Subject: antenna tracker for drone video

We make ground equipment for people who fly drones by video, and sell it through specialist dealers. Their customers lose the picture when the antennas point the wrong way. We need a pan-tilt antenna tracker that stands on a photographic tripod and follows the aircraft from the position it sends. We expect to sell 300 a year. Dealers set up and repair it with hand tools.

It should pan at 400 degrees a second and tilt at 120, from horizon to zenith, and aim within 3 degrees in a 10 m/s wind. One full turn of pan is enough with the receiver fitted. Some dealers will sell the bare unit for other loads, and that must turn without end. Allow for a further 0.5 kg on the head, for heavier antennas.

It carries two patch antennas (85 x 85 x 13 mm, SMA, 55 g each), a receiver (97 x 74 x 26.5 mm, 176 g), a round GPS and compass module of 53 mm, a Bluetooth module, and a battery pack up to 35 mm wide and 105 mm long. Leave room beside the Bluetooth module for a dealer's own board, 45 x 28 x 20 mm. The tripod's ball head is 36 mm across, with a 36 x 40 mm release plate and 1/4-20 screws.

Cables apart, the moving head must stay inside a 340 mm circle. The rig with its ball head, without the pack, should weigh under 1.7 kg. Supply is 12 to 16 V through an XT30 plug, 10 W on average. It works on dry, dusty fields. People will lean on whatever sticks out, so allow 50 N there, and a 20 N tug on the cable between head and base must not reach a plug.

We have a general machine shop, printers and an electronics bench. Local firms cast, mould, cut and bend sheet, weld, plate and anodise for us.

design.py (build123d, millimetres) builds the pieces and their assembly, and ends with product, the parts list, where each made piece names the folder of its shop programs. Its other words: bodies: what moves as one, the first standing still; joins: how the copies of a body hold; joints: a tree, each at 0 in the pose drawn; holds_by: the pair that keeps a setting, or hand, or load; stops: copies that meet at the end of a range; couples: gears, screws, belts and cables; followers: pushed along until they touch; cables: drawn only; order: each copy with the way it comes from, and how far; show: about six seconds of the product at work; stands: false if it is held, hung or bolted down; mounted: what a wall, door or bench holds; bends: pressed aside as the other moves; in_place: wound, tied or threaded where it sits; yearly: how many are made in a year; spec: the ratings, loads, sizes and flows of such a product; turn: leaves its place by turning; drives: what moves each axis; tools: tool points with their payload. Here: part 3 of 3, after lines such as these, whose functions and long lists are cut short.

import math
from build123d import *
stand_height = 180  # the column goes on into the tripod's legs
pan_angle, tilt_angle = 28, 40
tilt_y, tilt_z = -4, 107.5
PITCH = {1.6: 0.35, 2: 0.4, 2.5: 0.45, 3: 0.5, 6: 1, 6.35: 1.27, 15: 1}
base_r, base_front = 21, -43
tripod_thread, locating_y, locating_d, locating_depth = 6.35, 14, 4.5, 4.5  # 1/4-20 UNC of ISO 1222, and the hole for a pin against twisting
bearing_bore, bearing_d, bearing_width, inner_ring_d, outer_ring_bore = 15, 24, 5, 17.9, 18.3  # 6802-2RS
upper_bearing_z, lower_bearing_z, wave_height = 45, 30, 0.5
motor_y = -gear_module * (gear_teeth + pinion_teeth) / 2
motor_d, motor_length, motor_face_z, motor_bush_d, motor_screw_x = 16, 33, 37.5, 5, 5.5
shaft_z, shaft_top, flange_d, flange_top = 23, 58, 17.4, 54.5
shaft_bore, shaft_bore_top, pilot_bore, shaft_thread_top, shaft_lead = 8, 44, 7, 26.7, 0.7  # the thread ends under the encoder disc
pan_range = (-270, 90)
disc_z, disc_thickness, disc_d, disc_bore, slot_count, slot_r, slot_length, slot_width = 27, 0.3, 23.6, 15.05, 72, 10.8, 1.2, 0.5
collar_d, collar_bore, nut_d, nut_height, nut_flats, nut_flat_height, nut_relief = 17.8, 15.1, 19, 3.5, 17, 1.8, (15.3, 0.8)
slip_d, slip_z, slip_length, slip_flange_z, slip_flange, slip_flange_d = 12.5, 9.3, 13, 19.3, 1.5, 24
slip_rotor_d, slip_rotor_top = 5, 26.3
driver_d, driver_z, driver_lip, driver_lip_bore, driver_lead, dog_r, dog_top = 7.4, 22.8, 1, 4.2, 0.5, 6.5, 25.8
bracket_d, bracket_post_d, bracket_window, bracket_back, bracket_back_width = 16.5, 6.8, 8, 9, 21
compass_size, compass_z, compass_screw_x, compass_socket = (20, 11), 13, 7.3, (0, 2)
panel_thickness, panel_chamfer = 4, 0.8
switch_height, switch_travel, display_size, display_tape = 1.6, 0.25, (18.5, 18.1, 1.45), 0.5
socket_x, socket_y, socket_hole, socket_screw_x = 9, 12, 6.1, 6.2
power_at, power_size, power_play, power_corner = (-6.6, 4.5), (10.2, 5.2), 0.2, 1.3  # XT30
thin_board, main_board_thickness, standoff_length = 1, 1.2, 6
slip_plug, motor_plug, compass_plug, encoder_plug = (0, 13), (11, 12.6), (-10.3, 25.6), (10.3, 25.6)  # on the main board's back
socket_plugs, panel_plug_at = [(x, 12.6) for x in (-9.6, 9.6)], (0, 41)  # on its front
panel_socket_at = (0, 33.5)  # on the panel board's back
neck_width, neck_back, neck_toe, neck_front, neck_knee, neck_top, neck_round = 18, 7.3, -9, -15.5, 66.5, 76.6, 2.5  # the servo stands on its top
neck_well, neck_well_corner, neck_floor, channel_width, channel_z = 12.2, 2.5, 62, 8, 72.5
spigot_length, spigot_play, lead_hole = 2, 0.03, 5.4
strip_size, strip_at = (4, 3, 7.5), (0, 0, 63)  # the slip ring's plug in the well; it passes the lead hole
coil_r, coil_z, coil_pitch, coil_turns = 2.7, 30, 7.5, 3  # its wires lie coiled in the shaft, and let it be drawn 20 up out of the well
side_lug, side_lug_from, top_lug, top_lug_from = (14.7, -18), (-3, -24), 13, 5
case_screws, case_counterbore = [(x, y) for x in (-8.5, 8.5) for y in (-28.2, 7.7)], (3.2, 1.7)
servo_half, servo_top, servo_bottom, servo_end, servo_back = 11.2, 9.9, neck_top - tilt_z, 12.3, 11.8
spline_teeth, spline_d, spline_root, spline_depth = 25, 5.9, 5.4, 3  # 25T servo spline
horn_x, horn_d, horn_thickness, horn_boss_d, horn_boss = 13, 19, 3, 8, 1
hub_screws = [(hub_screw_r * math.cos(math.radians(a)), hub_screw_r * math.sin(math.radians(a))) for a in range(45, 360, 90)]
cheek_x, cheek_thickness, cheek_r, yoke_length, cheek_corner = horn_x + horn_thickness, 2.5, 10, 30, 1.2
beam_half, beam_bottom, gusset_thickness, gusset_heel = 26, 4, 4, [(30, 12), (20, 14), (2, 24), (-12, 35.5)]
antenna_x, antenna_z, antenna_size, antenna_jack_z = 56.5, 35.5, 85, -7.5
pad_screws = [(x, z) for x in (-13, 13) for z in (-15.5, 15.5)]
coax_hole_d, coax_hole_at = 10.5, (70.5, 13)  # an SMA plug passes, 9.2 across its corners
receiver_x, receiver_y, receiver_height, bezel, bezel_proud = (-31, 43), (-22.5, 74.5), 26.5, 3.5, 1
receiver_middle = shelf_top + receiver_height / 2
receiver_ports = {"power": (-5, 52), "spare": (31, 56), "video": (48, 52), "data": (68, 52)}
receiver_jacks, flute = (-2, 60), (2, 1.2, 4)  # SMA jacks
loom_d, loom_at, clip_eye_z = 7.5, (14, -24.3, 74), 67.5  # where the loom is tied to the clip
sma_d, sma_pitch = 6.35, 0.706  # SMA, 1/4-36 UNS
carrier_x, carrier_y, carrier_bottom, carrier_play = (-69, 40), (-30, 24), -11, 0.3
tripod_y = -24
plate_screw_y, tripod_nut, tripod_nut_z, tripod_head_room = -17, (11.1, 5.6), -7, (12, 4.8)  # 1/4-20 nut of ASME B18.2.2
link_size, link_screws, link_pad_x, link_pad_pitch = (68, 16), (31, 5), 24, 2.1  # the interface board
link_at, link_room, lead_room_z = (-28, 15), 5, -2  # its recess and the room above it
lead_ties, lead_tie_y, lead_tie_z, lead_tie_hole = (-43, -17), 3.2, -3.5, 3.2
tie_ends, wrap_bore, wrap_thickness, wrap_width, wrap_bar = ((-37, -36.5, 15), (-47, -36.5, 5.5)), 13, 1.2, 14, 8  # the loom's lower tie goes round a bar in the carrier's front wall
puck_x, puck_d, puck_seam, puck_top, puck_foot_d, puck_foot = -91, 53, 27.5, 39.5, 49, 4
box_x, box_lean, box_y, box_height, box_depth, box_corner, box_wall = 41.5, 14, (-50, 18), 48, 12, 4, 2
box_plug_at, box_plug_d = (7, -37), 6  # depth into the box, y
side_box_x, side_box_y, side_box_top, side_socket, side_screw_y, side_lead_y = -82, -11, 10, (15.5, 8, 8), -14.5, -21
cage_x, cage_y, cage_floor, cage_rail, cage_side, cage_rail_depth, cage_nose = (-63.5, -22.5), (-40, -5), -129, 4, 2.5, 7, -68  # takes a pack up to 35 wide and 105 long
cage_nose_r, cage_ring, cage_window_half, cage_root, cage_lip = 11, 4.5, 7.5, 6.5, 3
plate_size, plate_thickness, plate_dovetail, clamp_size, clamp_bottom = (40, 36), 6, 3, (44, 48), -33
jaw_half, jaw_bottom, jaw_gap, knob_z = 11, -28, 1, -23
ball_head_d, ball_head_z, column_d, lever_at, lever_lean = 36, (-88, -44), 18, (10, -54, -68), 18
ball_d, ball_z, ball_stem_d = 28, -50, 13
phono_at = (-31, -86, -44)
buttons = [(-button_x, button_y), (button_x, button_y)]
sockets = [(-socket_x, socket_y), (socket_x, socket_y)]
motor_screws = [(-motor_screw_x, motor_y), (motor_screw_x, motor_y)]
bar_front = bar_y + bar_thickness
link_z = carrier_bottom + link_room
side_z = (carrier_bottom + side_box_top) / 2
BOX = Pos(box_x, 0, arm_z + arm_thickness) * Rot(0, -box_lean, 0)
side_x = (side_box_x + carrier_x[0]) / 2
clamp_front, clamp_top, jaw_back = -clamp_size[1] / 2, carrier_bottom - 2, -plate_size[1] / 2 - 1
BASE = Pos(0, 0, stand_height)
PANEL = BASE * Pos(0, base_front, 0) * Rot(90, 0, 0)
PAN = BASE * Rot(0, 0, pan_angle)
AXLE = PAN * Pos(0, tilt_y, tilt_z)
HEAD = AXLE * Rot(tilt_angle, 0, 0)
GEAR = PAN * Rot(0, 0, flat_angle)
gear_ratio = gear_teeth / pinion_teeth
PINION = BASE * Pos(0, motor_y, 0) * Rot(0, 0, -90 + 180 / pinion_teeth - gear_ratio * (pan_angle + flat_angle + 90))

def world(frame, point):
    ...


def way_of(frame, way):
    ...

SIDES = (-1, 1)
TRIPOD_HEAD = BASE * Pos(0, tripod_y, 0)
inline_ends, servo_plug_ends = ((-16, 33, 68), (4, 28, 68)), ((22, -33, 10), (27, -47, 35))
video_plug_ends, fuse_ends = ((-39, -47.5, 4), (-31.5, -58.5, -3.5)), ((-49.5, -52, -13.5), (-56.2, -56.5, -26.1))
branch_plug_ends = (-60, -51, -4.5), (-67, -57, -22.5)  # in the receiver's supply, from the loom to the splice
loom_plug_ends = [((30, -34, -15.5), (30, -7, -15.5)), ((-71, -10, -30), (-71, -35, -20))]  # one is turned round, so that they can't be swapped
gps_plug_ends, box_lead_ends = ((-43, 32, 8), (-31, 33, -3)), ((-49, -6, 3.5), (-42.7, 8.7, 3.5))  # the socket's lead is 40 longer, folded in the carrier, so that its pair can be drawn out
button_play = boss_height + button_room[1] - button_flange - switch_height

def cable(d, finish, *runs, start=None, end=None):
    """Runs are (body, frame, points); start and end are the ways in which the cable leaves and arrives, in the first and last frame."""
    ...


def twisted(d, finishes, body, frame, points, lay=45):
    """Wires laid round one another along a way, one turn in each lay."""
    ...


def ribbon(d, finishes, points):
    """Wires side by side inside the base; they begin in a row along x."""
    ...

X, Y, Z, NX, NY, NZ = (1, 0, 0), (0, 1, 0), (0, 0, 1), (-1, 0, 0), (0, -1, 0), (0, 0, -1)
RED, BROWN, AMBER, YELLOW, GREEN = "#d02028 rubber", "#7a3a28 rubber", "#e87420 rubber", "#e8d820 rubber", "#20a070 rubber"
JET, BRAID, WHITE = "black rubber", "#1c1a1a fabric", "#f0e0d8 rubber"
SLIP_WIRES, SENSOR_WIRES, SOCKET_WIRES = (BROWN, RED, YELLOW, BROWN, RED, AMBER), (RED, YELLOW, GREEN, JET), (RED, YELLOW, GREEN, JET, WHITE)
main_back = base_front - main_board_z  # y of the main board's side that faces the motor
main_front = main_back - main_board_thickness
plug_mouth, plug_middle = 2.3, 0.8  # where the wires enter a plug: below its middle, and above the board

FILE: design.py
def inner_cables():
    # The leads to the main board are 30 longer, folded beside the motor, so that the panel can be drawn out and unplugged
    y, leads = main_back + plug_middle, []
    for side, finish in zip(SIDES, (RED, JET)):  # AWG 28, as the plug takes
        plug_x = motor_plug[0] + 0.6 * side
        leads.append(cable(0.7, finish, ("base", BASE, [(side * 4.75, motor_y - 1, 3.7), (3.5 + side * 4, -27.5, 3.7), (plug_x - 1, y + 1.4, 6), (plug_x, y, motor_plug[1] - plug_mouth)]), start=NY, end=Z))
    leads += ribbon(1.1, (RED, BROWN, RED, BROWN, AMBER, YELLOW), [(slip_plug[0], y + 0.4, slip_plug[1] - 3), (0, y + 1.7, 7.4), (0, y + 2.2, 4.8), (0, -28.3, 2.9), (0, -25, 2.7), (0, -18, 2.7), (0, -14, 3), (0, -11, 5.3),
                                                                    (0, -9.5, 8.5), (0, -slip_d / 2, slip_z + 1.5)])
    x, z = encoder_plug
    leads += ribbon(0.6, SOCKET_WIRES, [(x, y, z - plug_mouth), (x, y + 2.5, z - 3.8), (x + 1, -24, 23), (x + 2, -13, 23.5), (x + 2.3, -6.5, disc_z - 1.2)])
    x, z = compass_plug
    leads += ribbon(0.6, SENSOR_WIRES, [(x, y, z - plug_mouth), (x, y + 2.5, z - 3.8), (x - 1, -22, 22.5), (-14, -8, 22), (-14.2, 1, 22), (-10.5, 9.5, 21.5), (-4.5, 13.8, 21.3),
                                        (0, bracket_back + thin_board + 2.8, compass_z + 5.4), (0, bracket_back + thin_board + plug_middle, compass_z + compass_socket[1] + 1)])
    for (x, z), (plug_x, plug_z) in zip(sockets, socket_plugs):
        leads += ribbon(0.6, SOCKET_WIRES, [(x, base_front + 2.5, z), (x, base_front + 5.5, z - 0.5), (plug_x, main_front - plug_middle, plug_z - plug_mouth)])
    (x, z), (_, foot) = panel_plug_at, panel_socket_at
    leads += ribbon(0.6, SOCKET_WIRES, [(x, main_front - out, height) for out, height in ((plug_middle, z - plug_mouth), (1.7, z - 5.5), (1.9, foot - 4), (3.5, foot - 5.8), (5, foot - 4.2),
                                                                                           (standoff_length - plug_middle, foot - plug_mouth))])
    # Six wires rise through the shaft to one plug in the neck's well. From its other half they lie flat behind the front spacer: three for the payload, three for the servo
    face, turn = tilt_y - servo_half - 0.95, channel_z + 1.7
    for k, finish in enumerate(SLIP_WIRES):
        x, (u, v) = (k - 2.5) * 1.2, ((k // 2 - 1) * 1.2, (k % 2 - 0.5) * 1.2)
        phase = 30 + 60 * round((math.degrees(math.atan2(v, u)) - 30) / 60)
        coil = [tuple(Vector(coil_r, 0, coil_z + coil_pitch * n / 6).rotate(Axis.Z, phase + 60 * n)) for n in range(6 * coil_turns + 1)]
        shaft = [(u, v, slip_rotor_top), (u, v, slip_rotor_top + driver_lip + 0.2), *coil, (u, v, shaft_top - spigot_length), (u, v, strip_at[2])]
        cage = [(u, v, strip_at[2] + strip_size[2]), (x, -4, turn + 0.2), (x, face + 4, turn), (x, face, turn + 4), (x + 0.5, face, tilt_z + side_lug[1])]
        leads.append(cable(1.1, finish, ("turret", PAN, shaft), start=Z, end=Z))
        if k < 3:
            plug = [(servo_plug_ends[0][0] + 1.2 * (k - 1), *servo_plug_ends[0][1:])]
            leads.append(cable(1.1, finish, ("turret", PAN, cage + [(x + 0.5, face - 1, 96), (x + 6, -21, 101.5), (13 + x / 2, -28, 100 + x / 2)]), ("head", HEAD, plug), start=Z))
        else:
            leads.append(cable(1.1, finish, ("turret", PAN, cage + [(x + 3.2, face, tilt_z - 5)]), start=Z, end=Z))
    return leads


def head_cables():
    plug_end, jack_end, sma_end = receiver_x[0] - 21, bar_front - 44, receiver_x[1] + 25
    jack_z, (hole_y, hole_z), ports = antenna_z + antenna_jack_z, coax_hole_at, receiver_ports
    loom_start, loom_out, fork = (loom_at[0], loom_at[1] + 8, loom_at[2]), (loom_at[0] + 0.5, loom_at[1] - 4, loom_at[2]), (30, -56, 49)
    leads = [
        cable(2.5, WHITE, ("head", HEAD, [(-antenna_x, jack_end, jack_z), (-58, 26, 24), (-61, 30, 13), (-60, 48, 7), (-52, 64, 6), (-40, hole_y, 11), (-beam_half, hole_y, hole_z), (beam_half, hole_y, hole_z),
                                          (40, 62, 14), (42, 30, 22), (44, -8, 33), (56, -20, 37), (72, -18, 43), (79, -9, 49), (sma_end, receiver_jacks[0], receiver_middle)]), start=NY, end=NX),
        cable(2.5, WHITE, ("head", HEAD, [(antenna_x, jack_end, jack_z), (66, 28, 32), (80, 36, 42), (82, 52, 50), (sma_end, receiver_jacks[1], receiver_middle)]), start=NY, end=NX),
        cable(3, JET, ("head", HEAD, [(plug_end, *ports["video"]), (-72, 46, 56), (-86, 40, 53), (-89, 28, 50), (-79, 17, 50), (-57, 14, 57), (-30, 14, 69), (-4, 6, 74), loom_start]), start=NX),
        *twisted(1.3, (RED, YELLOW, GREEN, JET), "head", HEAD, [(plug_end, *ports["data"]), (-60, 69, 58), (-54, 71, 70), (-32, 73, 81), (-8, 68, 85), (10, 56, 84), (20, 33, 77), (20, 5, 75), loom_start], 36),
        cable(2.6, JET, ("head", HEAD, [loom_out, (19, -36, 70), (26, -45, 61), fork])),
        cable(1.1, GREEN, ("head", HEAD, [fork, (29.5, -55, 43), servo_plug_ends[1]])),
        # Two spare wires end in heat-shrink
        *[cable(d, finish, ("head", HEAD, way)) for wire, tip, end in ((RED, (32, -68, 44), (41, -77, 48)), (WHITE, (30.5, -68.5, 42.5), (30, -76, 34)))
          for d, finish, way in ((1.3, wire, [fork, tip]), (2.6, JET, [tip, end]))],
    ]
    for side, finish in zip(SIDES, (RED, JET)):
        (x, y, z), (x1, y1, z1), d = *inline_ends, 1.1 * side
        leads += [cable(2, finish, ("head", HEAD, [(plug_end, ports["power"][0], ports["power"][1] + d), (-66, -3, 55 + d), (-77, 8, 57 + d), (-76, 26, 59 + d), (-64, 39, 63 + d), (-42, 41, 67 + d), (x, y + d, z)]), start=NX),
                  cable(2, finish, ("head", HEAD, [(x1, y1 + d, z1), (18 + d, 20, 69), (24 + d, 0, 71), (loom_start[0] + d, *loom_start[1:])]))]
    # The loom is tied to the clip and to the carrier; the 260 between them hang free and swing with the head, and the pan's ends take 220 of them
    bight = [(56, -74, 138), (60, -98, 122), (54, -118, 103), (38, -129, 85), (21, -127, 69), (3, -113, 56), (-14, -91, 45), (-24, -66, 35), (-29, -44, 23)]
    leads.append(cable(loom_d, BRAID, ("head", HEAD, [loom_start, loom_at, loom_out]), ("base", BASE, [*bight, *tie_ends]), start=NY))
    return leads


def base_cables():
    plug_end, tie_foot = base_front - panel_thickness - 21, tie_ends[1]
    splice, video_lead = (-46, -50, -8), [tie_foot, (-48.5, -40, 1), (-44, -44, 2), video_plug_ends[0]]
    link_left, link_right = [(link_at[0] + side * link_pad_x, link_at[1], link_z - thin_board - 0.3) for side in SIDES]

    def to_pads(y):
        """Under the tie that takes a pull off the solder pads."""
        return [(lead_ties[0] + 7, y, carrier_bottom - 0.5), (lead_ties[0], y, carrier_bottom + 2), (link_left[0], y, link_left[2] - 1)]

    to_plug = [(lead_ties[1] - 7, link_at[1], carrier_bottom - 1), (lead_ties[1], link_at[1], carrier_bottom + 1.6), (link_right[0] - 3, link_at[1], link_right[2] - 1.3)]  # under the other tie
    branch_top, branch_foot = branch_plug_ends
    box_end, box_inside = [tuple((BOX * Pos(*box_plug_at, z)).position) for z in (-box_height - 11, -box_height + 6)]
    module = tuple((BOX * Pos(box_wall + 2, sum(box_y) / 2 - 18.5, -box_height / 2)).position)
    leads = [
        cable(3, JET, ("base", BASE, [(socket_x, plug_end, socket_y), (6, -80, 13.5), (-4, -86, 14), (-18, -80, 14), (-27, -63, 14), (-31, -48, 15), (-35.5, -40.8, 13.8), (-43, -40.5, 7)]), start=NY),
        cable(3, JET, ("base", BASE, [(-socket_x, plug_end, socket_y), (-8.5, -81, 8), (-6, -85, -4), (-4, -79, -18), (-8, -67, -30), (-19, -54, -36), (-20.5, -25, -38), (-20, 2, -36), (-24, 13, -29), (-29, 16.5, -21), *to_plug]), start=NY),
        cable(2.2, "#8c8c8c rubber", ("base", BASE, [*video_lead, video_plug_ends[1], (-29.5, -67, -8.5), (-30.5, -79, -18), (-31, -86, -32), phono_at, (*phono_at[:2], phono_at[2] - 25)]), end=NZ),
        cable(2.8, JET, ("base", BASE, video_lead)),  # its sleeve
        *twisted(1.5, (RED, WHITE, JET), "base", BASE, [tie_foot, (-51, -42, -1), (-45, -57, -7), (-37, -60, -21), (-25, -62, -31), (-10, -64, -32), (1, -64, -25), (10, -61, -15), (20, -52, -8),
                                                        (27, -43, -12), loom_plug_ends[0][0]], 50),
        *twisted(1.5, (RED, WHITE, JET), "base", BASE, [loom_plug_ends[0][1], (24, 4, -15), (8, 9, -15), (-20, 10.3, -14), *to_pads(10.3)], 50),
        *twisted(1.3, (YELLOW, GREEN, RED), "base", BASE, [tie_foot, (-55, -38, -1), (-65, -43, -9), (-70, -41, -16), loom_plug_ends[1][1]]),
        *twisted(1.3, (YELLOW, GREEN, RED), "base", BASE, [loom_plug_ends[1][0], (-66, 3, -38), (-47, 6, -45), (-32, 11, -35), (-28, 14, -20), *to_pads(14)]),
        cable(3, JET, ("base", BASE, [(puck_x, 0.5 - puck_d / 2, puck_seam + 3.5), (puck_x + 2, -35, 27), (-81, -37, 22), (-66, -31, 17), (-58.5, -20, 14.6), (-58, -4, 14.3), (-57, 18, 14.6), (-53, 27, 14.6),
                                      gps_plug_ends[0]]), start=NY),
        cable(3, JET, ("base", BASE, [gps_plug_ends[1], (-24, 27, -13), (-28, 21.5, -14), *to_pads(20.5)])),
        cable(4.5, BRAID, ("base", BASE, [(side_x, carrier_y[0] - 12, side_z + 3), (-73, -60, 0), (-57, -76, -9), (-32, -84, -18), (2, -88, -30), (32, -78, -52), (52, -64, -70), (63, -48, -62), (65, -41, -44), box_end]), start=NY),
        cable(2, JET, ("base", BASE, [box_inside, module]), end=Y),
        cable(2, JET, ("base", BASE, [(side_x, carrier_y[0] + side_socket[2], side_z + 3), (carrier_x[0], side_lead_y, side_z + 4), (-60, side_lead_y + 1, side_z + 4), box_lead_ends[0]]), start=Y),
        cable(2, JET, ("base", BASE, [box_lead_ends[1], (-38, 20, 3),
                                      (-27, 28, -2), (-19, 25, -13), (-24, 18, -17), *to_pads(17.5)])),
        *twisted(2.4, (RED, JET), "base", BASE, [(power_at[0], base_front - panel_thickness - 7, power_at[1]), (-9, -65, 4.5), (-17, -71, -1), (-30, -64, -8), splice], 60),
        *twisted(2.4, (RED, JET), "base", BASE, [splice, (-40, -52, -22), (-42, -56, -58), (-46, -60, -84), (-44, -70, -105), (-40, -78, -122), (-40, -80, -150), (-40, -82, 3 - stand_height)], 26),
        cable(2.4, RED, ("base", BASE, [splice, fuse_ends[0]])),
        cable(2, RED, ("base", BASE, [fuse_ends[1], (-60.5, -59.5, -32.5), (-66, -60.5, -30.5), (branch_foot[0] + 1.1, *branch_foot[1:])])),
        cable(2, JET, ("base", BASE, [splice, (-54, -46, -17), (-61, -53, -31), (-68, -58, -31), (branch_foot[0] - 1.1, *branch_foot[1:])])),
        *[cable(2, finish, ("base", BASE, [(branch_top[0] + 1.1 * side, *branch_top[1:]), (-58.5 + 1.1 * side, -46, 0), (-53, -40, 1.5), tie_foot])) for side, finish in zip(SIDES, (JET, RED))],
    ]
    return leads


def cables():
    return inner_cables() + head_cables() + base_cables()


# The product

def made(folder, material, finish, *threads):
    return {"folder": folder, "material": material, "finish": finish, **({"threads": list(threads)} if threads else {})}


def unit(name, material, finish, grams, *threads, **more):
    return {"bought": name, "material": material, "finish": finish, "grams": grams, **({"threads": list(threads)} if threads else {}), **more}


def stainless(name):
    return {"bought": name, "material": "stainless steel 304", "finish": "stainless steel"}


def thread(d, start, end, male=False, pitch=None):
    return {"male": male, "d": d, "pitch": pitch or PITCH[d], "from": list(start), "to": list(end)}


def copies(name, count, first=1):
    return [f"{name}-{k}" for k in range(first, first + count)]


def put(names, frame, way, travel):
    return {"put": [names] if isinstance(names, str) else names, "from": way_of(frame, way), "travel": travel}


def group(name, first, *steps):
    return {"group": name, "steps": [{"put": [first] if isinstance(first, str) else first}, *steps]}


ALUMINIUM, SILVER, DARK = "aluminium 6061-T6", "aluminium", "#45474c anodised aluminium"
BLACK, ORANGE = "#151515 plastic", "#ff8a10 plastic"
MOTOR = "coreless gear motor 16 mm, 12 V, 170 rpm, 0.13 N m, 0.8 A at its limit, with suppression capacitor"
SERVO = "double-shaft digital hobby servo 41 x 22 x 25, 6 V, steel gears, potentiometer, 3.1 N m stalled, programmed to 1.5 N m and 1.2 A"
SLIP_RING = "capsule slip ring 12.5 mm with flange, 6 ways, 2 A"
SWITCH = "tactile switch 5.2 x 5.2 x 1.6, surface mount, 2.6 N"
ANTENNA = "patch antenna 5.8 GHz, 13 dBi, SMA jack"
RECEIVER = "diversity video receiver 5.8 GHz, 12 V 3 W"
TRIPOD = "tripod column with ball head and quick-release clamp"
PHONO = "phono line socket"
IDLER = "ball bearing MR106ZZ, 6 x 10 x 3, 220 N static"
antenna_parts = [[f"Antenna case-{k + 1}", f"Antenna patch-{k + 1}", f"Antenna jack-{k + 1}", *copies("Antenna rivet", 4, 4 * k + 1)] for k in (0, 1)]
receiver_parts = ["Receiver-1", *copies("Receiver bezel", 2)]

product = {
    "name": "Pan-tilt antenna tracker",
    "yearly": 300,
    "pieces": {
        "Lower housing": made("lower_housing", ALUMINIUM, "#2c2e31 anodised aluminium"),
        "Upper housing": made("upper_housing", ALUMINIUM, SILVER),
        "Front panel": made("front_panel", ALUMINIUM, SILVER),
        "Display window": made("display_window", "acrylic", "clear"),
        "Button": made("button", "stainless steel 303", "stainless steel"),
        "Drive frame": made("drive_frame", ALUMINIUM, SILVER),
        "Pan shaft": made("pan_shaft", "stainless steel 303", "stainless steel", thread(bearing_bore, (0, 0, shaft_z), (0, 0, shaft_thread_top), male=True)),
        "Pan gear": made("pan_gear", "brass C360", "brass"),
        "Pinion": made("pinion", "stainless steel 303", "stainless steel"),
        "Disc spacer": made("disc_spacer", "brass C360", "brass"),
        "Encoder disc": made("encoder_disc", "stainless steel 304", "stainless steel"),
        "Ring nut": made("ring_nut", "brass C360", "brass", thread(bearing_bore, (0, 0, 0), (0, 0, nut_height - nut_relief[1]))),
        "Slip ring driver": made("slip_ring_driver", "PETG", BLACK),
        "Slip ring bracket": made("slip_ring_bracket", "PETG", BLACK),
        "Main board": made("main_board", "FR4", "green plastic"),
        "Panel board": made("panel_board", "FR4", "green plastic"),
        "Compass board": made("compass_board", "FR4", "green plastic"),
        "Interface board": made("interface_board", "FR4", BLACK),
        "Neck": made("neck", ALUMINIUM, SILVER),
        "Cage plate": made("cage_plate", ALUMINIUM, DARK),
        "Cage spacer": made("cage_spacer", ALUMINIUM, SILVER),
        "Idler disc": made("idler_disc", ALUMINIUM, SILVER),
        "Yoke cheek": made("yoke_cheek", ALUMINIUM, DARK),

        "Yoke cross plate": made("yoke_cross_plate", ALUMINIUM, DARK),
        "Cradle": made("cradle", "PETG", BLACK),
        "Receiver clip": made("receiver_clip", "PETG", ORANGE),
        "Carrier": made("carrier", "PETG", BLACK),
        "GPS arm": made("gps_arm", "PETG", ORANGE),
        "Puck tray": made("puck_tray", "PETG", BLACK),
        "Bluetooth box": made("bluetooth_box", "PETG", ORANGE),
        "Box lid": made("box_lid", "PETG", "white plastic"),
        "Socket box": made("socket_box", "PETG", "#3c3e44 plastic"),
        "Battery cage": made("battery_cage", "PETG", BLACK),
        "Pan bearing outer ring": {"bought": "BEARING 6802"},
        "Pan bearing inner ring": {"bought": "BEARING 6802"},
        "Idler bearing outer ring": unit(IDLER, "stainless steel 420", "stainless steel", 0.5),
        "Idler bearing inner ring": unit(IDLER, "stainless steel 420", "stainless steel", 0.3),
        "Wave washer": unit("wave washer for a 24 mm bearing, 20.5 x 23.7, 1.2 free, 20 N at 0.5", "stainless spring steel 301", "stainless steel", 0.2, flexible=True),
        "Pan motor": unit(MOTOR, "mild steel S235", "zinc steel", 30, *[thread(2, (x, 0, 0), (x, 0, -4)) for x, _ in motor_screws]),
        "Pan motor shaft": unit(MOTOR, "stainless steel 303", "stainless steel", 1),
        "Encoder sensor": unit("three-channel photo-interrupter for an encoder disc (A and B analog, home), 3.3 V, with lead", "PC", BLACK, 1),
        "Slip ring": unit(SLIP_RING, "ABS", BLACK, 6),
        "Slip ring rotor": unit(SLIP_RING, "ABS", BLACK, 3),
        "Servo plug": unit("keyed six-way plug pair, 2 x 3 at 1.27 mm, 3 A", "PA6", BLACK, 0.3),
        "Thermal pad": unit("soft silicone thermal pad 16 x 8 x 3.5, 3 W/mK", "silicone", "#8898b0 rubber", 1),
        "Display": unit("OLED display glass 0.66 inch, 64 x 48, SSD1306, 28-way solder tail, I2C, 3.3 V", "glass", "black plastic", 1.5),
        "Tact switch": unit(SWITCH, "PA6", BLACK, 0.1),
        "Tact switch plunger": unit(SWITCH, "brass C260", "brass", 0.02),
        "Panel socket": unit("five-pin keyed circular panel socket, 7 mm, diamond flange", "brass C360", "nickel", 2.5),
        "Panel plug": unit("five-pin keyed circular push-pull cable plug, 7 mm", "brass C360", "nickel", 5),
        "Power socket": unit("XT30 male connector for a circuit board, upright, 15 A", "PA6", "#e8b818 plastic", 1),
        "Power plug": unit("XT30 female cable plug, 15 A", "PA6", "#ead83a plastic", 1),
        **{name: unit(f"male-female hexagon standoff M2 x {length} + 3, 4 across flats, brass", "brass C360", "brass", 0.7,
                      thread(2, (0, 0, -0.6), (0, 0, -3), male=True), thread(2, (0, 0, length), (0, 0, length - 4)))
           for name, length in (("Standoff", standoff_length), ("Inlet standoff", standoff_length + thin_board))},
        "Tilt servo": unit(SERVO, "PA6-GF30", BLACK, 58, *[thread(1.6, (x, y, side * neck_width / 2), (x, y, side * (neck_width / 2 - 4.5))) for side in SIDES for x, y in case_screws]),
        "Servo horn": unit("aluminium disc horn for a 25T servo spline, 19 mm, four M2 on a 14 mm circle", ALUMINIUM, SILVER, 2,
                           *[thread(2, (x, y, horn_thickness), (x, y, 0)) for x, y in hub_screws]),
        "Tilt servo output": unit(SERVO, "stainless steel 303", "stainless steel", 2.2, thread(2.5, (0, 0, horn_x + spline_depth), (0, 0, horn_x + spline_depth - 6))),
        # The four threads in the antenna's back are brass inserts
        "Antenna case": unit(ANTENNA, "PC", "clear", 30, *[thread(3, (x, y, 0), (x, y, 4.2)) for x, y in pad_screws]),
        "Antenna patch": unit(ANTENNA, "FR4", "#c8384e plastic", 18),
        "Antenna rivet": unit(ANTENNA, "stainless steel 304", "stainless steel", 0.1),
        "Antenna jack": unit(ANTENNA, "brass C360", "gold", 6, thread(sma_d, (0, 0, -19), (0, 0, -27), True, sma_pitch)),
        "SMA plug": unit("SMA cable plug for RG316", "brass C360", "gold", 3, thread(sma_d, (0, 0, 0), (0, 0, -5), pitch=sma_pitch)),
        "Receiver": unit(RECEIVER, ALUMINIUM, "#1a1a1a paint", 170,
                         *[thread(sma_d, (receiver_x[1], y, receiver_middle), (receiver_x[1] + 8, y, receiver_middle), True, sma_pitch) for y in receiver_jacks]),
        "Receiver bezel": unit(RECEIVER, "ABS", "#d8433f plastic", 3),
        "Jack plug": unit("moulded jack plug 3.5 mm", "PVC", BLACK, 3),
        "Inline plug": unit("XT30 plug pair in the receiver's lead, 15 A", "PA6", "#eee29a plastic", 2),
        "Payload plug": unit("three-pin servo plug pair, 2.54 mm, 3 A", "PA6", BLACK, 2),
        "GPS puck": unit("GPS and compass module in a round case, 5 V 0.3 W", "ABS", BLACK, 33),
        "Spirit level": unit("round spirit level 15 x 8", "acrylic", "#d8ea7a plastic", 1.5),
        "Bluetooth module": unit("Bluetooth serial module HC-05, 5 V 0.2 W", "FR4", "blue plastic", 4),
        "Box grommet": unit("cable grommet with bend relief, 6 mm hole", "TPE", "#5a1830 plastic", 1),
        "Side socket": unit("oval four-pole panel socket 15.5 x 8", "PA6", "#5a2c44 plastic", 3),
        "Side plug": unit("oval four-pole cable plug 15.5 x 8", "PA6", "#5a2c44 plastic", 4),
        "Strap": unit("hook-and-loop strap 12 mm", "fabric", "#101010 fabric", 3),
        "Loom tie": unit("hook-and-loop cable tie", "fabric", "#4a4c54 fabric", 1),
        "Lead tie": unit("cable tie 2.5 mm", "PA6", BLACK, 0.2),
        "Clip tie": unit("short cable tie 2.5 mm", "PA6", BLACK, 0.2),
        "Receiver fuse": unit("self-resetting fuse, holds 0.5 A, 60 V, in a loose sleeve", "PVC", "#d02028 plastic", 0.8),
        "Branch plug": unit("XT30 plug pair in the supply lead's branch, 15 A", "PA6", "#eee29a plastic", 2),
        "Loom plug": unit("three-pin plug pair in the loom, 2.54 mm, 3 A", "PA6", BLACK, 2),
        "GPS lead plug": unit("latched six-way cable plug pair, 1.25 mm, 1 A", "PA6", BLACK, 1),
        "Box lead plug": unit("latched four-way cable plug pair, 1.25 mm, 1 A", "PA6", BLACK, 0.8),
        "Video plug": unit("moulded plug of the video lead, with bend relief", "PVC", BLACK, 1),
        "Phono socket": unit(PHONO, "PVC", "#f4e818 plastic", 4),
        "Phono sleeve": unit(PHONO, "brass C260", "nickel", 1),
        "Release plate": unit("quick-release plate 36 x 40", ALUMINIUM, "#1a1a1a paint", 19),
        "Ball head": unit(TRIPOD, "aluminium A380", "#1c1e22 paint", 100, thread(6, *[(lever_at[0], lever_at[1] - tripod_y + depth, lever_at[2]) for depth in (5, 15)])),
        "Ball head clamp": unit(TRIPOD, "aluminium A380", "#1c1e22 paint", 108, thread(6, *[(0, jaw_back + jaw_gap + depth, knob_z) for depth in (0, 10)])),
        "Clamp jaw": unit(TRIPOD, "aluminium A380", "#1c1e22 paint", 5),
        "Clamp knob": unit(TRIPOD, ALUMINIUM, "#1c1e22 paint", 7, thread(6, (0, 0, -4), (0, 0, -14), True)),
        "Ball head lever": unit(TRIPOD, "PA6-GF30", BLACK, 10, thread(6, (0, 0, -5), (0, 0, -13), True)),
        "Tripod column": unit(TRIPOD, ALUMINIUM, "#141414 paint", 20),
        "Tripod screw": unit("tripod screw 1/4-20 x 1/2", "stainless steel 304", "stainless steel", 5, thread(tripod_thread, (0, 0, -2), (0, 0, -12.7), True)),
        "Plate screw": unit("tripod screw 1/4-20 x 7/16, with locking patch", "stainless steel 304", "stainless steel", 4, thread(tripod_thread, (0, 0, -1), (0, 0, -11.1), True)),
        "Tripod nut": unit("hexagon nut 1/4-20", "stainless steel 304", "stainless steel", 3.2, thread(tripod_thread, (0, 0, 0), (0, 0, tripod_nut[1]))),
        # Medium thread lock goes on the ring nut, both set screws, and the motor, frame, neck, cage, spacer, hub, horn and cheek screws; none where it could reach ABS or PC.
        "Dowel": stainless("ISO2338 2.5x8"),
        "Housing screw": stainless("ISO4762 M2.5x30"),
        "Frame screw": stainless("ISO4762 M2.5x12"),
        "Panel screw": stainless("ISO4762 M2.5x8"),
        "Slip ring screw": stainless("ISO7380 M3x18"),
        "Neck screw": stainless("ISO4762 M2x8"),
        **{name: stainless("ISO4762 M1.6x5") for name in ("Spacer screw", "Servo screw")},
        "Socket screw": stainless("ISO4762 M1.6x4"),
        **{name: stainless("ISO7045 M2x4") for name in ("Compass screw", "Board screw", "Interface screw")},
        **{name: stainless("ISO7045 M2x5") for name in ("Sensor screw", "Hub screw", "Cheek screw")},
        "Cage screw": stainless("ISO7045 M2x8"),
        "Horn screw": stainless("ISO7380 M2.5x6"),
        **{name: stainless("ISO7380 M3x8") for name in ("Antenna screw", "Tray screw", "Battery cage screw")},
        "Clip screw": stainless("ISO7380 M3x6"),
        "Socket box screw": stainless("ISO7380 M3x16"),
        "Motor screw": stainless("ISO10642 M2x5"),
        "Cradle screw": stainless("ISO10642 M2.5x8"),
        **{name: stainless("ISO10642 M3x8") for name in ("Arm screw", "Box screw")},
        "Lid screw": stainless("TAPPING 2.2x16"),
        "Gear set screw": stainless("ISO4026 M3x3"),
        "Pinion set screw": stainless("ISO4026 M2x3"),
        **{name: {"bought": "INSERT M2x3"} for name in ("Compass insert", "Interface insert")},
        "Cradle insert": {"bought": "INSERT M2.5x4"},
        **{name: {"bought": "INSERT M3x4"} for name in ("Clip insert", "Carrier insert", "Arm insert")},
    },
    "bodies": {
        "tripod": ["Tripod column-1", "Ball head-1", "Ball head lever-1"],
        "base": [*[f"{name}-1" for name in (
                     "Lower housing", "Upper housing", "Wave washer", "Drive frame", "Pan motor", "Thermal pad", "Encoder sensor", "Slip ring bracket", "Slip ring", "Compass board", "Front panel",
                     "Display window", "Display", "Power socket", "Power plug", "Panel board", "Inlet standoff", "Main board", "Carrier", "Tripod screw", "Tripod nut", "Interface board", "GPS arm",
                     "Spirit level", "Puck tray", "GPS puck", "Bluetooth box", "Box lid", "Bluetooth module", "Box grommet", "Socket box", "Socket box screw", "Side socket", "Side plug",
                     "Battery cage", "Strap", "Release plate", "Plate screw", "Ball head clamp", "Clamp jaw", "Clamp knob", "Phono socket", "Phono sleeve", "Video plug", "Loom tie", "Receiver fuse",
                     "Branch plug", "GPS lead plug", "Box lead plug")],
                 *[copy for name in ("Dowel", "Pan bearing outer ring", "Motor screw", "Sensor screw", "Slip ring screw", "Compass insert", "Compass screw", "Tact switch", "Panel socket", "Panel plug",
                                     "Lead tie", "Loom plug", "Arm screw", "Arm insert", "Tray screw", "Box screw", "Battery cage screw") for copy in copies(name, 2)],
                 *[copy for name in ("Housing screw", "Frame screw", "Panel screw", "Socket screw", "Standoff", "Interface insert", "Interface screw", "Lid screw") for copy in copies(name, 4)],
                 *copies("Board screw", 5), *copies("Carrier insert", 7)],
        "turret": ["Pan shaft-1", *copies("Pan bearing inner ring", 2), "Pan gear-1", "Gear set screw-1", "Disc spacer-1", "Encoder disc-1", "Ring nut-1", "Slip ring rotor-1", "Slip ring driver-1", "Neck-1", "Servo plug-1",
                   *copies("Neck screw", 4), *copies("Cage plate", 2), *copies("Cage spacer", 3), *copies("Spacer screw", 6), *copies("Servo screw", 8), *copies("Cage screw", 4),
                   "Tilt servo-1", "Idler bearing inner ring-1"],
        "pinion": ["Pinion-1", "Pan motor shaft-1", "Pinion set screw-1"],
        # The payload plug hangs on its leads between turret and head
        "head": ["Tilt servo output-1", "Servo horn-1", "Horn screw-1", "Idler disc-1", "Idler bearing outer ring-1", *copies("Yoke cheek", 2), *copies("Hub screw", 8), "Yoke cross plate-1",
                 *copies("Cheek screw", 4), "Cradle-1", *copies("Cradle insert", 4), *copies("Cradle screw", 4), *antenna_parts[0], *antenna_parts[1], *copies("Antenna screw", 8),
                 *copies("SMA plug", 4), *receiver_parts, *copies("Jack plug", 3), "Inline plug-1", "Payload plug-1", "Receiver clip-1", "Clip tie-1", *copies("Clip insert", 2), *copies("Clip screw", 2)],
        "left button": ["Button-1"],
        "right button": ["Button-2"],
        "left key": ["Tact switch plunger-1"],
        "right key": ["Tact switch plunger-2"],
    },
    "joins": [
        *[[name, "Upper housing-1", "press"] for name in copies("Dowel", 2)],
        # The knurled inserts are melted in with an iron
        *[[name, host, "press"] for piece, count, host in [("Compass insert", 2, "Slip ring bracket-1"), ("Interface insert", 4, "Carrier-1"), ("Cradle insert", 4, "Cradle-1"),
                                                           ("Clip insert", 2, "Receiver clip-1"), ("Carrier insert", 7, "Carrier-1"), ("Arm insert", 2, "GPS arm-1")] for name in copies(piece, count)],
        # The pad clings by its own tack; window, display, puck and module stick on double-sided tape
        ["Thermal pad-1", "Drive frame-1", "glue"], ["Display window-1", "Front panel-1", "glue"], ["Display-1", "Panel board-1", "glue"],
        ["GPS puck-1", "Puck tray-1", "glue"], ["Bluetooth module-1", "Bluetooth box-1", "glue"],
        # Epoxy, and retaining compound for the bearing
        ["Slip ring driver-1", "Slip ring rotor-1", "glue"], ["Side socket-1", "Socket box-1", "glue"], ["Spirit level-1", "GPS arm-1", "glue"], ["Idler bearing outer ring-1", "Idler disc-1", "glue"],
        *[[name, "Panel board-1", "solder"] for name in copies("Tact switch", 2)], ["Power socket-1", "Main board-1", "solder"],
        # Plugs hold by their sprung contacts or latches, and come out by hand
        *[[f"Panel plug-{k}", f"Panel socket-{k}", "press"] for k in (1, 2)], ["Power plug-1", "Power socket-1", "press"], ["Side plug-1", "Side socket-1", "press"],
        *[[name, "Receiver-1", "press"] for name in copies("Jack plug", 3)],
        ["Box grommet-1", "Bluetooth box-1", "snap"],
        ["Strap-1", "Battery cage-1", "tie"], *[[name, "Carrier-1", "tie"] for name in (*copies("Lead tie", 2), "Loom tie-1")], ["Clip tie-1", "Receiver clip-1", "tie"],
        ["Release plate-1", "Ball head clamp-1", "clamp"],
    ],
    "joints": [
        # The rig is levelled by hand before use and locked with the lever; the battery cage beside the ball head leaves it a few degrees
        {"name": "level", "type": "ball", "on": "tripod", "moves": "base", "at": world(TRIPOD_HEAD, (0, 0, ball_z)), "axis": Z, "range": {"tilt": [-4, 4], "lean": [-4, 4], "turn": [-15, 15]},
         "holds_by": ["Ball head-1", "Ball head clamp-1"]},
        # The tracker itself turns without end; the loom allows one turn, half of it each way from home, where it hangs slackest. At each start the controller turns to the edge of the disc's vane
        {"name": "pan", "type": "hinge", "on": "base", "moves": "turret", "at": world(BASE, (0, 0, upper_bearing_z)), "axis": Z, "range": list(pan_range)},
        {"name": "tilt", "type": "hinge", "on": "turret", "moves": "head", "at": world(AXLE, (0, 0, 0)), "axis": way_of(PAN, X), "range": [-tilt_angle, 110 - tilt_angle]},
        {"name": "pan motor", "type": "hinge", "on": "base", "moves": "pinion", "at": world(BASE, (0, motor_y, motor_face_z)), "axis": Z},
        # A finger presses the button through its free play onto the key; the switch's dome brings the key back
        *[{"name": f"{side} {part}", "type": "slide", "on": "base", "moves": f"{side} {part}", "at": world(PANEL, (*at, 2)), "axis": Y, "range": [0, travel], "holds_by": "hand"}
          for side, at in zip(("left", "right"), buttons) for part, travel in (("button", button_play + switch_travel), ("key", switch_travel))],
    ],
    "stops": [stop for k, side in enumerate(("left", "right"), 1) for stop in (
        {"joint": f"{side} button", "at": 0, "between": [f"Button-{k}", "Front panel-1"]},
        {"joint": f"{side} key", "at": switch_travel, "between": [f"Tact switch plunger-{k}", f"Tact switch-{k}"]})],
    "followers": [{"joint": f"{side} key", "between": [f"Tact switch plunger-{k}", f"Button-{k}"], "toward": -1} for k, side in enumerate(("left", "right"), 1)],
    "bends": [["Strap-1", "Ball head-1"]],
    "couples": [{"follows": "pan motor", "drive": "pan", "ratio": -gear_ratio, "between": ["Pinion-1", "Pan gear-1"]}],
    # Pan: the motor's 0.13 N m and 170 rpm, and 0.26 N m at its current limit, through 2.5 to 1 at 95%
    # Tilt: the rated torque is under a third of the servo's stall torque, and the peak is its programmed limit
    "drives": [{"joint": "pan", "by": ["Pan motor-1", "Pan motor shaft-1"], "rated": 0.3, "peak": 0.6, "speed": 400, "brake": False},
               {"joint": "tilt", "by": ["Tilt servo-1", "Tilt servo output-1"], "rated": 0.98, "peak": 1.5, "speed": 120, "brake": False}],
    "tools": [{"on": "Yoke cross plate-1", "at": world(HEAD, (0, yoke_length, 0)), "payload_kg": 0.5}],
    # Battery: 12 to 16 V, 2.5 A at most, from a pack at the far end of the twisted lead, through the XT30 socket on the main board, its 3 A fuse and its reverse-polarity MOSFET. There is no switch or stop button: pulling the plug cuts both drives.
    #   It feeds the H-bridge (pan motor, 0.8 A, two wires), the 6 V converter (0.95 A), and the payload lead (0.75 A behind a 1 A fuse, three ways of the slip ring).
    #   The receiver (0.25 A) has a two-wire branch of its own in the loom, behind a self-resetting 0.5 A fuse at the splice.
    # 6 V, 3 A, from the converter: the tilt servo (1.2 A behind a 1.5 A fuse, with its pulse from the controller, three ways of the slip ring).
    # 5 V, 0.5 A, from 6 V: the sync separator, and through the left socket and the interface board the GPS puck and the Bluetooth module.
    # 3.3 V, 0.25 A, from 5 V: controller, CAN transceiver, video amplifier, encoder sensor (a five-wire lead), compass board (four wires), display and buttons (five wires).
    "cables": cables(),
    "order": [
        group("drive frame", "Drive frame-1",
              put(["Pan bearing outer ring-2", "Pan bearing inner ring-2"], BASE, Z, 15), put(["Pan motor-1", "Pan motor shaft-1"], BASE, NZ, 25), put(copies("Motor screw", 2), BASE, Z, 10),
              put("Pinion-1", BASE, Z, 12), put("Pinion set screw-1", PINION, X, 6)),
        # The nut clamps the stack while a key in the keyway holds the shaft; the set screw, in line with the keyway, is tightened last, through the frame's notch
        group("pan drive", "Pan shaft-1",
              put(["Pan bearing outer ring-1", "Pan bearing inner ring-1"], BASE, NZ, 30), put("Pan gear-1", BASE, NZ, 25), put("@drive frame", BASE, NZ, 30),
              put("Disc spacer-1", BASE, NZ, 30), put("Encoder disc-1", BASE, NZ, 30), put("Ring nut-1", BASE, NZ, 30), put("Gear set screw-1", GEAR, X, 12)),
        group("slip ring mount", "Slip ring bracket-1",
              put(copies("Compass insert", 2), BASE, Y, 6), put("Compass board-1", BASE, Y, 6), put(copies("Compass screw", 2), BASE, Y, 8)),
        group("lower half", "Lower housing-1",
              put("@slip ring mount", BASE, Z, 25), put(["Slip ring-1", "Slip ring rotor-1"], BASE, Z, 25), put(copies("Slip ring screw", 2), BASE, Z, 30), put("Slip ring driver-1", BASE, Z, 8)),
        group("panel board", "Panel board-1",
              put("Display-1", PANEL, Z, 5), *[put([f"Tact switch-{k}", f"Tact switch plunger-{k}"], PANEL, Z, 5) for k in (1, 2)]),
        group("main board", "Main board-1", put("Power socket-1", PANEL, Z, 5)),
        group("panel", "Front panel-1",
              put("Display window-1", PANEL, NZ, 6), put(copies("Button", 2), PANEL, NZ, 8), put(copies("Panel socket", 2), PANEL, Z, 10), put(copies("Socket screw", 4), PANEL, Z, 12),
              put("@panel board", PANEL, NZ, 10), put([*copies("Standoff", 4), "Inlet standoff-1"], PANEL, NZ, 10), put("@main board", PANEL, NZ, 16), put(copies("Board screw", 5), PANEL, NZ, 8)),
        group("idler", "Idler disc-1", put(["Idler bearing outer ring-1", "Idler bearing inner ring-1"], PAN, NX, 6)),
        group("servo cage", ["Tilt servo-1", "Tilt servo output-1"],
              put("Cage plate-1", PAN, NX, 12), put(copies("Servo screw", 4), PAN, NX, 10), put(copies("Cage spacer", 3), PAN, X, 25), put(copies("Spacer screw", 3), PAN, NX, 10),
              put("Servo horn-1", PAN, NX, 8), put("Horn screw-1", PAN, NX, 10)),
        group("clip", "Receiver clip-1", put(copies("Clip insert", 2), HEAD, NZ, 8)),
        group("cradle", "Cradle-1",
              put(copies("Cradle insert", 4), HEAD, NY, 8), put("Yoke cross plate-1", HEAD, NY, 10), put(copies("Cradle screw", 4), HEAD, NY, 12),
              *[put(parts, HEAD, Y, 35) for parts in antenna_parts], put(copies("Antenna screw", 8), HEAD, NY, 12),
              put(receiver_parts, HEAD, NY, 115), put("@clip", HEAD, NY, 25), put(copies("Clip screw", 2), HEAD, NZ, 12)),
        group("GPS arm", "GPS arm-1",
              put(copies("Arm insert", 2), BASE, NZ, 8), put("Spirit level-1", BASE, Z, 8), put("Puck tray-1", BASE, NZ, 12), put(copies("Tray screw", 2), BASE, NZ, 20), put("GPS puck-1", BASE, Z, 10)),
        group("box", "Bluetooth box-1",
              put("Bluetooth module-1", BOX, X, 20), put("Box grommet-1", BOX, NZ, 8), put("Box lid-1", BOX, X, 10), put(copies("Lid screw", 4), BOX, NX, 45)),
        group("socket box", "Socket box-1", put("Side socket-1", BASE, NY, 12)),
        {"put": ["Upper housing-1"]},
        put(copies("Dowel", 2), BASE, NZ, 8), put("Wave washer-1", BASE, NZ, 30), put("@pan drive", BASE, NZ, 35), put(copies("Frame screw", 4), BASE, NZ, 45),
        put("Encoder sensor-1", BASE, NY, 50), put(copies("Sensor screw", 2), BASE, NZ, 30),
        # The slip ring's plug is drawn up through the shaft; the dowels lead the halves together, and the shaft is turned until the driver's dog finds the keyway
        put("@lower half", BASE, NZ, 35), put(copies("Housing screw", 4), BASE, NZ, 35), put("Thermal pad-1", PANEL, Z, 20), put("@panel", PANEL, Z, 20), put(copies("Panel screw", 4), PANEL, Z, 12),
        # The plug passes the neck's hole, and is joined to the servo's and the payload's leads above the well
        put("Neck-1", BASE, Z, 8), put(copies("Neck screw", 4), BASE, Z, 25), put("Servo plug-1", BASE, Z, 15),
        # Cage and yoke are each closed by their second plate, so nothing is pushed into a gap of its own width
        put("@servo cage", BASE, Z, 12), put(copies("Cage screw", 2), PAN, NX, 10),
        put("Cage plate-2", PAN, X, 12), put(copies("Servo screw", 4, 5), PAN, X, 10), put(copies("Spacer screw", 3, 4), PAN, X, 10), put(copies("Cage screw", 2, 3), PAN, X, 10), put("@idler", PAN, X, 8),
        put("Yoke cheek-1", PAN, NX, 8), put(copies("Hub screw", 4), PAN, NX, 8), put("@cradle", HEAD, Y, 70), put(copies("Cheek screw", 2), PAN, NX, 20),
        put("Yoke cheek-2", PAN, X, 8), put(copies("Hub screw", 4, 5), PAN, X, 8), put(copies("Cheek screw", 2, 3), PAN, X, 20),
        group("carrier", "Carrier-1",
              put([*copies("Carrier insert", 4), "Tripod nut-1"], BASE, Z, 8), put([*copies("Carrier insert", 2, 5), *copies("Interface insert", 4)], BASE, NZ, 12), put("Carrier insert-7", BASE, NX, 8),
              put("Interface board-1", BASE, NZ, 10), put(copies("Interface screw", 4), BASE, NZ, 12), {"put": copies("Lead tie", 2), "in_place": "threaded"},
              put("@socket box", BASE, NX, 8), put("Socket box screw-1", BASE, NX, 20),
              put("@GPS arm", BASE, Z, 25), put(copies("Arm screw", 2), BASE, Z, 12), put("@box", BASE, Z, 55), put(copies("Box screw", 2), BASE, Z, 15),
              put("Battery cage-1", BASE, NZ, 10), put(copies("Battery cage screw", 2), BASE, NZ, 125)),
        put("@carrier", BASE, NZ, 45), put("Tripod screw-1", BASE, NZ, 20), put("Release plate-1", BASE, NZ, 10), put("Plate screw-1", BASE, NZ, 15),
        {"put": ["Ball head-1", "Ball head clamp-1", "Ball head lever-1", "Tripod column-1"], "path": [[0, plate_dovetail + 0.5, 0], [0, 0, -20]]},
        put("Clamp jaw-1", BASE, NY, 10), put("Clamp knob-1", BASE, NY, 16), {"put": ["Strap-1"], "in_place": "wound"},
        put([*copies("Panel plug", 2), "Power plug-1", "Side plug-1"], BASE, NY, 12), put(copies("SMA plug", 2), HEAD, NY, 10), put(copies("SMA plug", 2, 3), HEAD, X, 10), put(copies("Jack plug", 3), HEAD, NX, 14),
        put("Inline plug-1", HEAD, Z, 10), put("Payload plug-1", PAN, NY, 10), put(["Phono socket-1", "Phono sleeve-1"], BASE, NY, 10), put(["Video plug-1", "Receiver fuse-1", "Branch plug-1", *copies("Loom plug", 2)], BASE, NY, 10),
        put(["GPS lead plug-1", "Box lead plug-1"], BASE, Y, 35), {"put": ["Loom tie-1", "Clip tie-1"], "in_place": "threaded"},
    ],
    "show": [{"move": {"pan": -100, "tilt": -30}, "seconds": 1.5}, {"move": {"pan": -10, "tilt": 45}, "seconds": 1.5}, {"move": {"pan": 85, "tilt": -20}, "seconds": 1.5},
             {"move": {"pan": 0, "tilt": 0}, "seconds": 1.5}],
    # The column stands in a tripod's legs
    "stands": False,
    "mounted": ["Tripod column-1"],
    "spec": {"grams": 480 + 1000, "volts": 12, "watts": 10, "mates": [["Lower housing-1", "1/4-20"]],
             # The drives at their peak, and a hand that leans on what stands out
             "loads": [{"joint": "pan", "newton_metres": 0.6}, {"joint": "tilt", "newton_metres": 1.5},
                       {"on": "Puck tray-1", "newtons": 50, "way": NZ, "at": world(BASE, (puck_x, 0, puck_seam))},
                       {"on": "Bluetooth box-1", "newtons": 50, "way": NZ, "at": world(BASE * BOX, (box_depth, sum(box_y) / 2, 0))},
                       {"on": "Battery cage-1", "newtons": 50, "way": NZ, "at": world(BASE, (sum(cage_x) / 2, cage_nose + cage_ring, cage_floor + cage_root))}]},
}
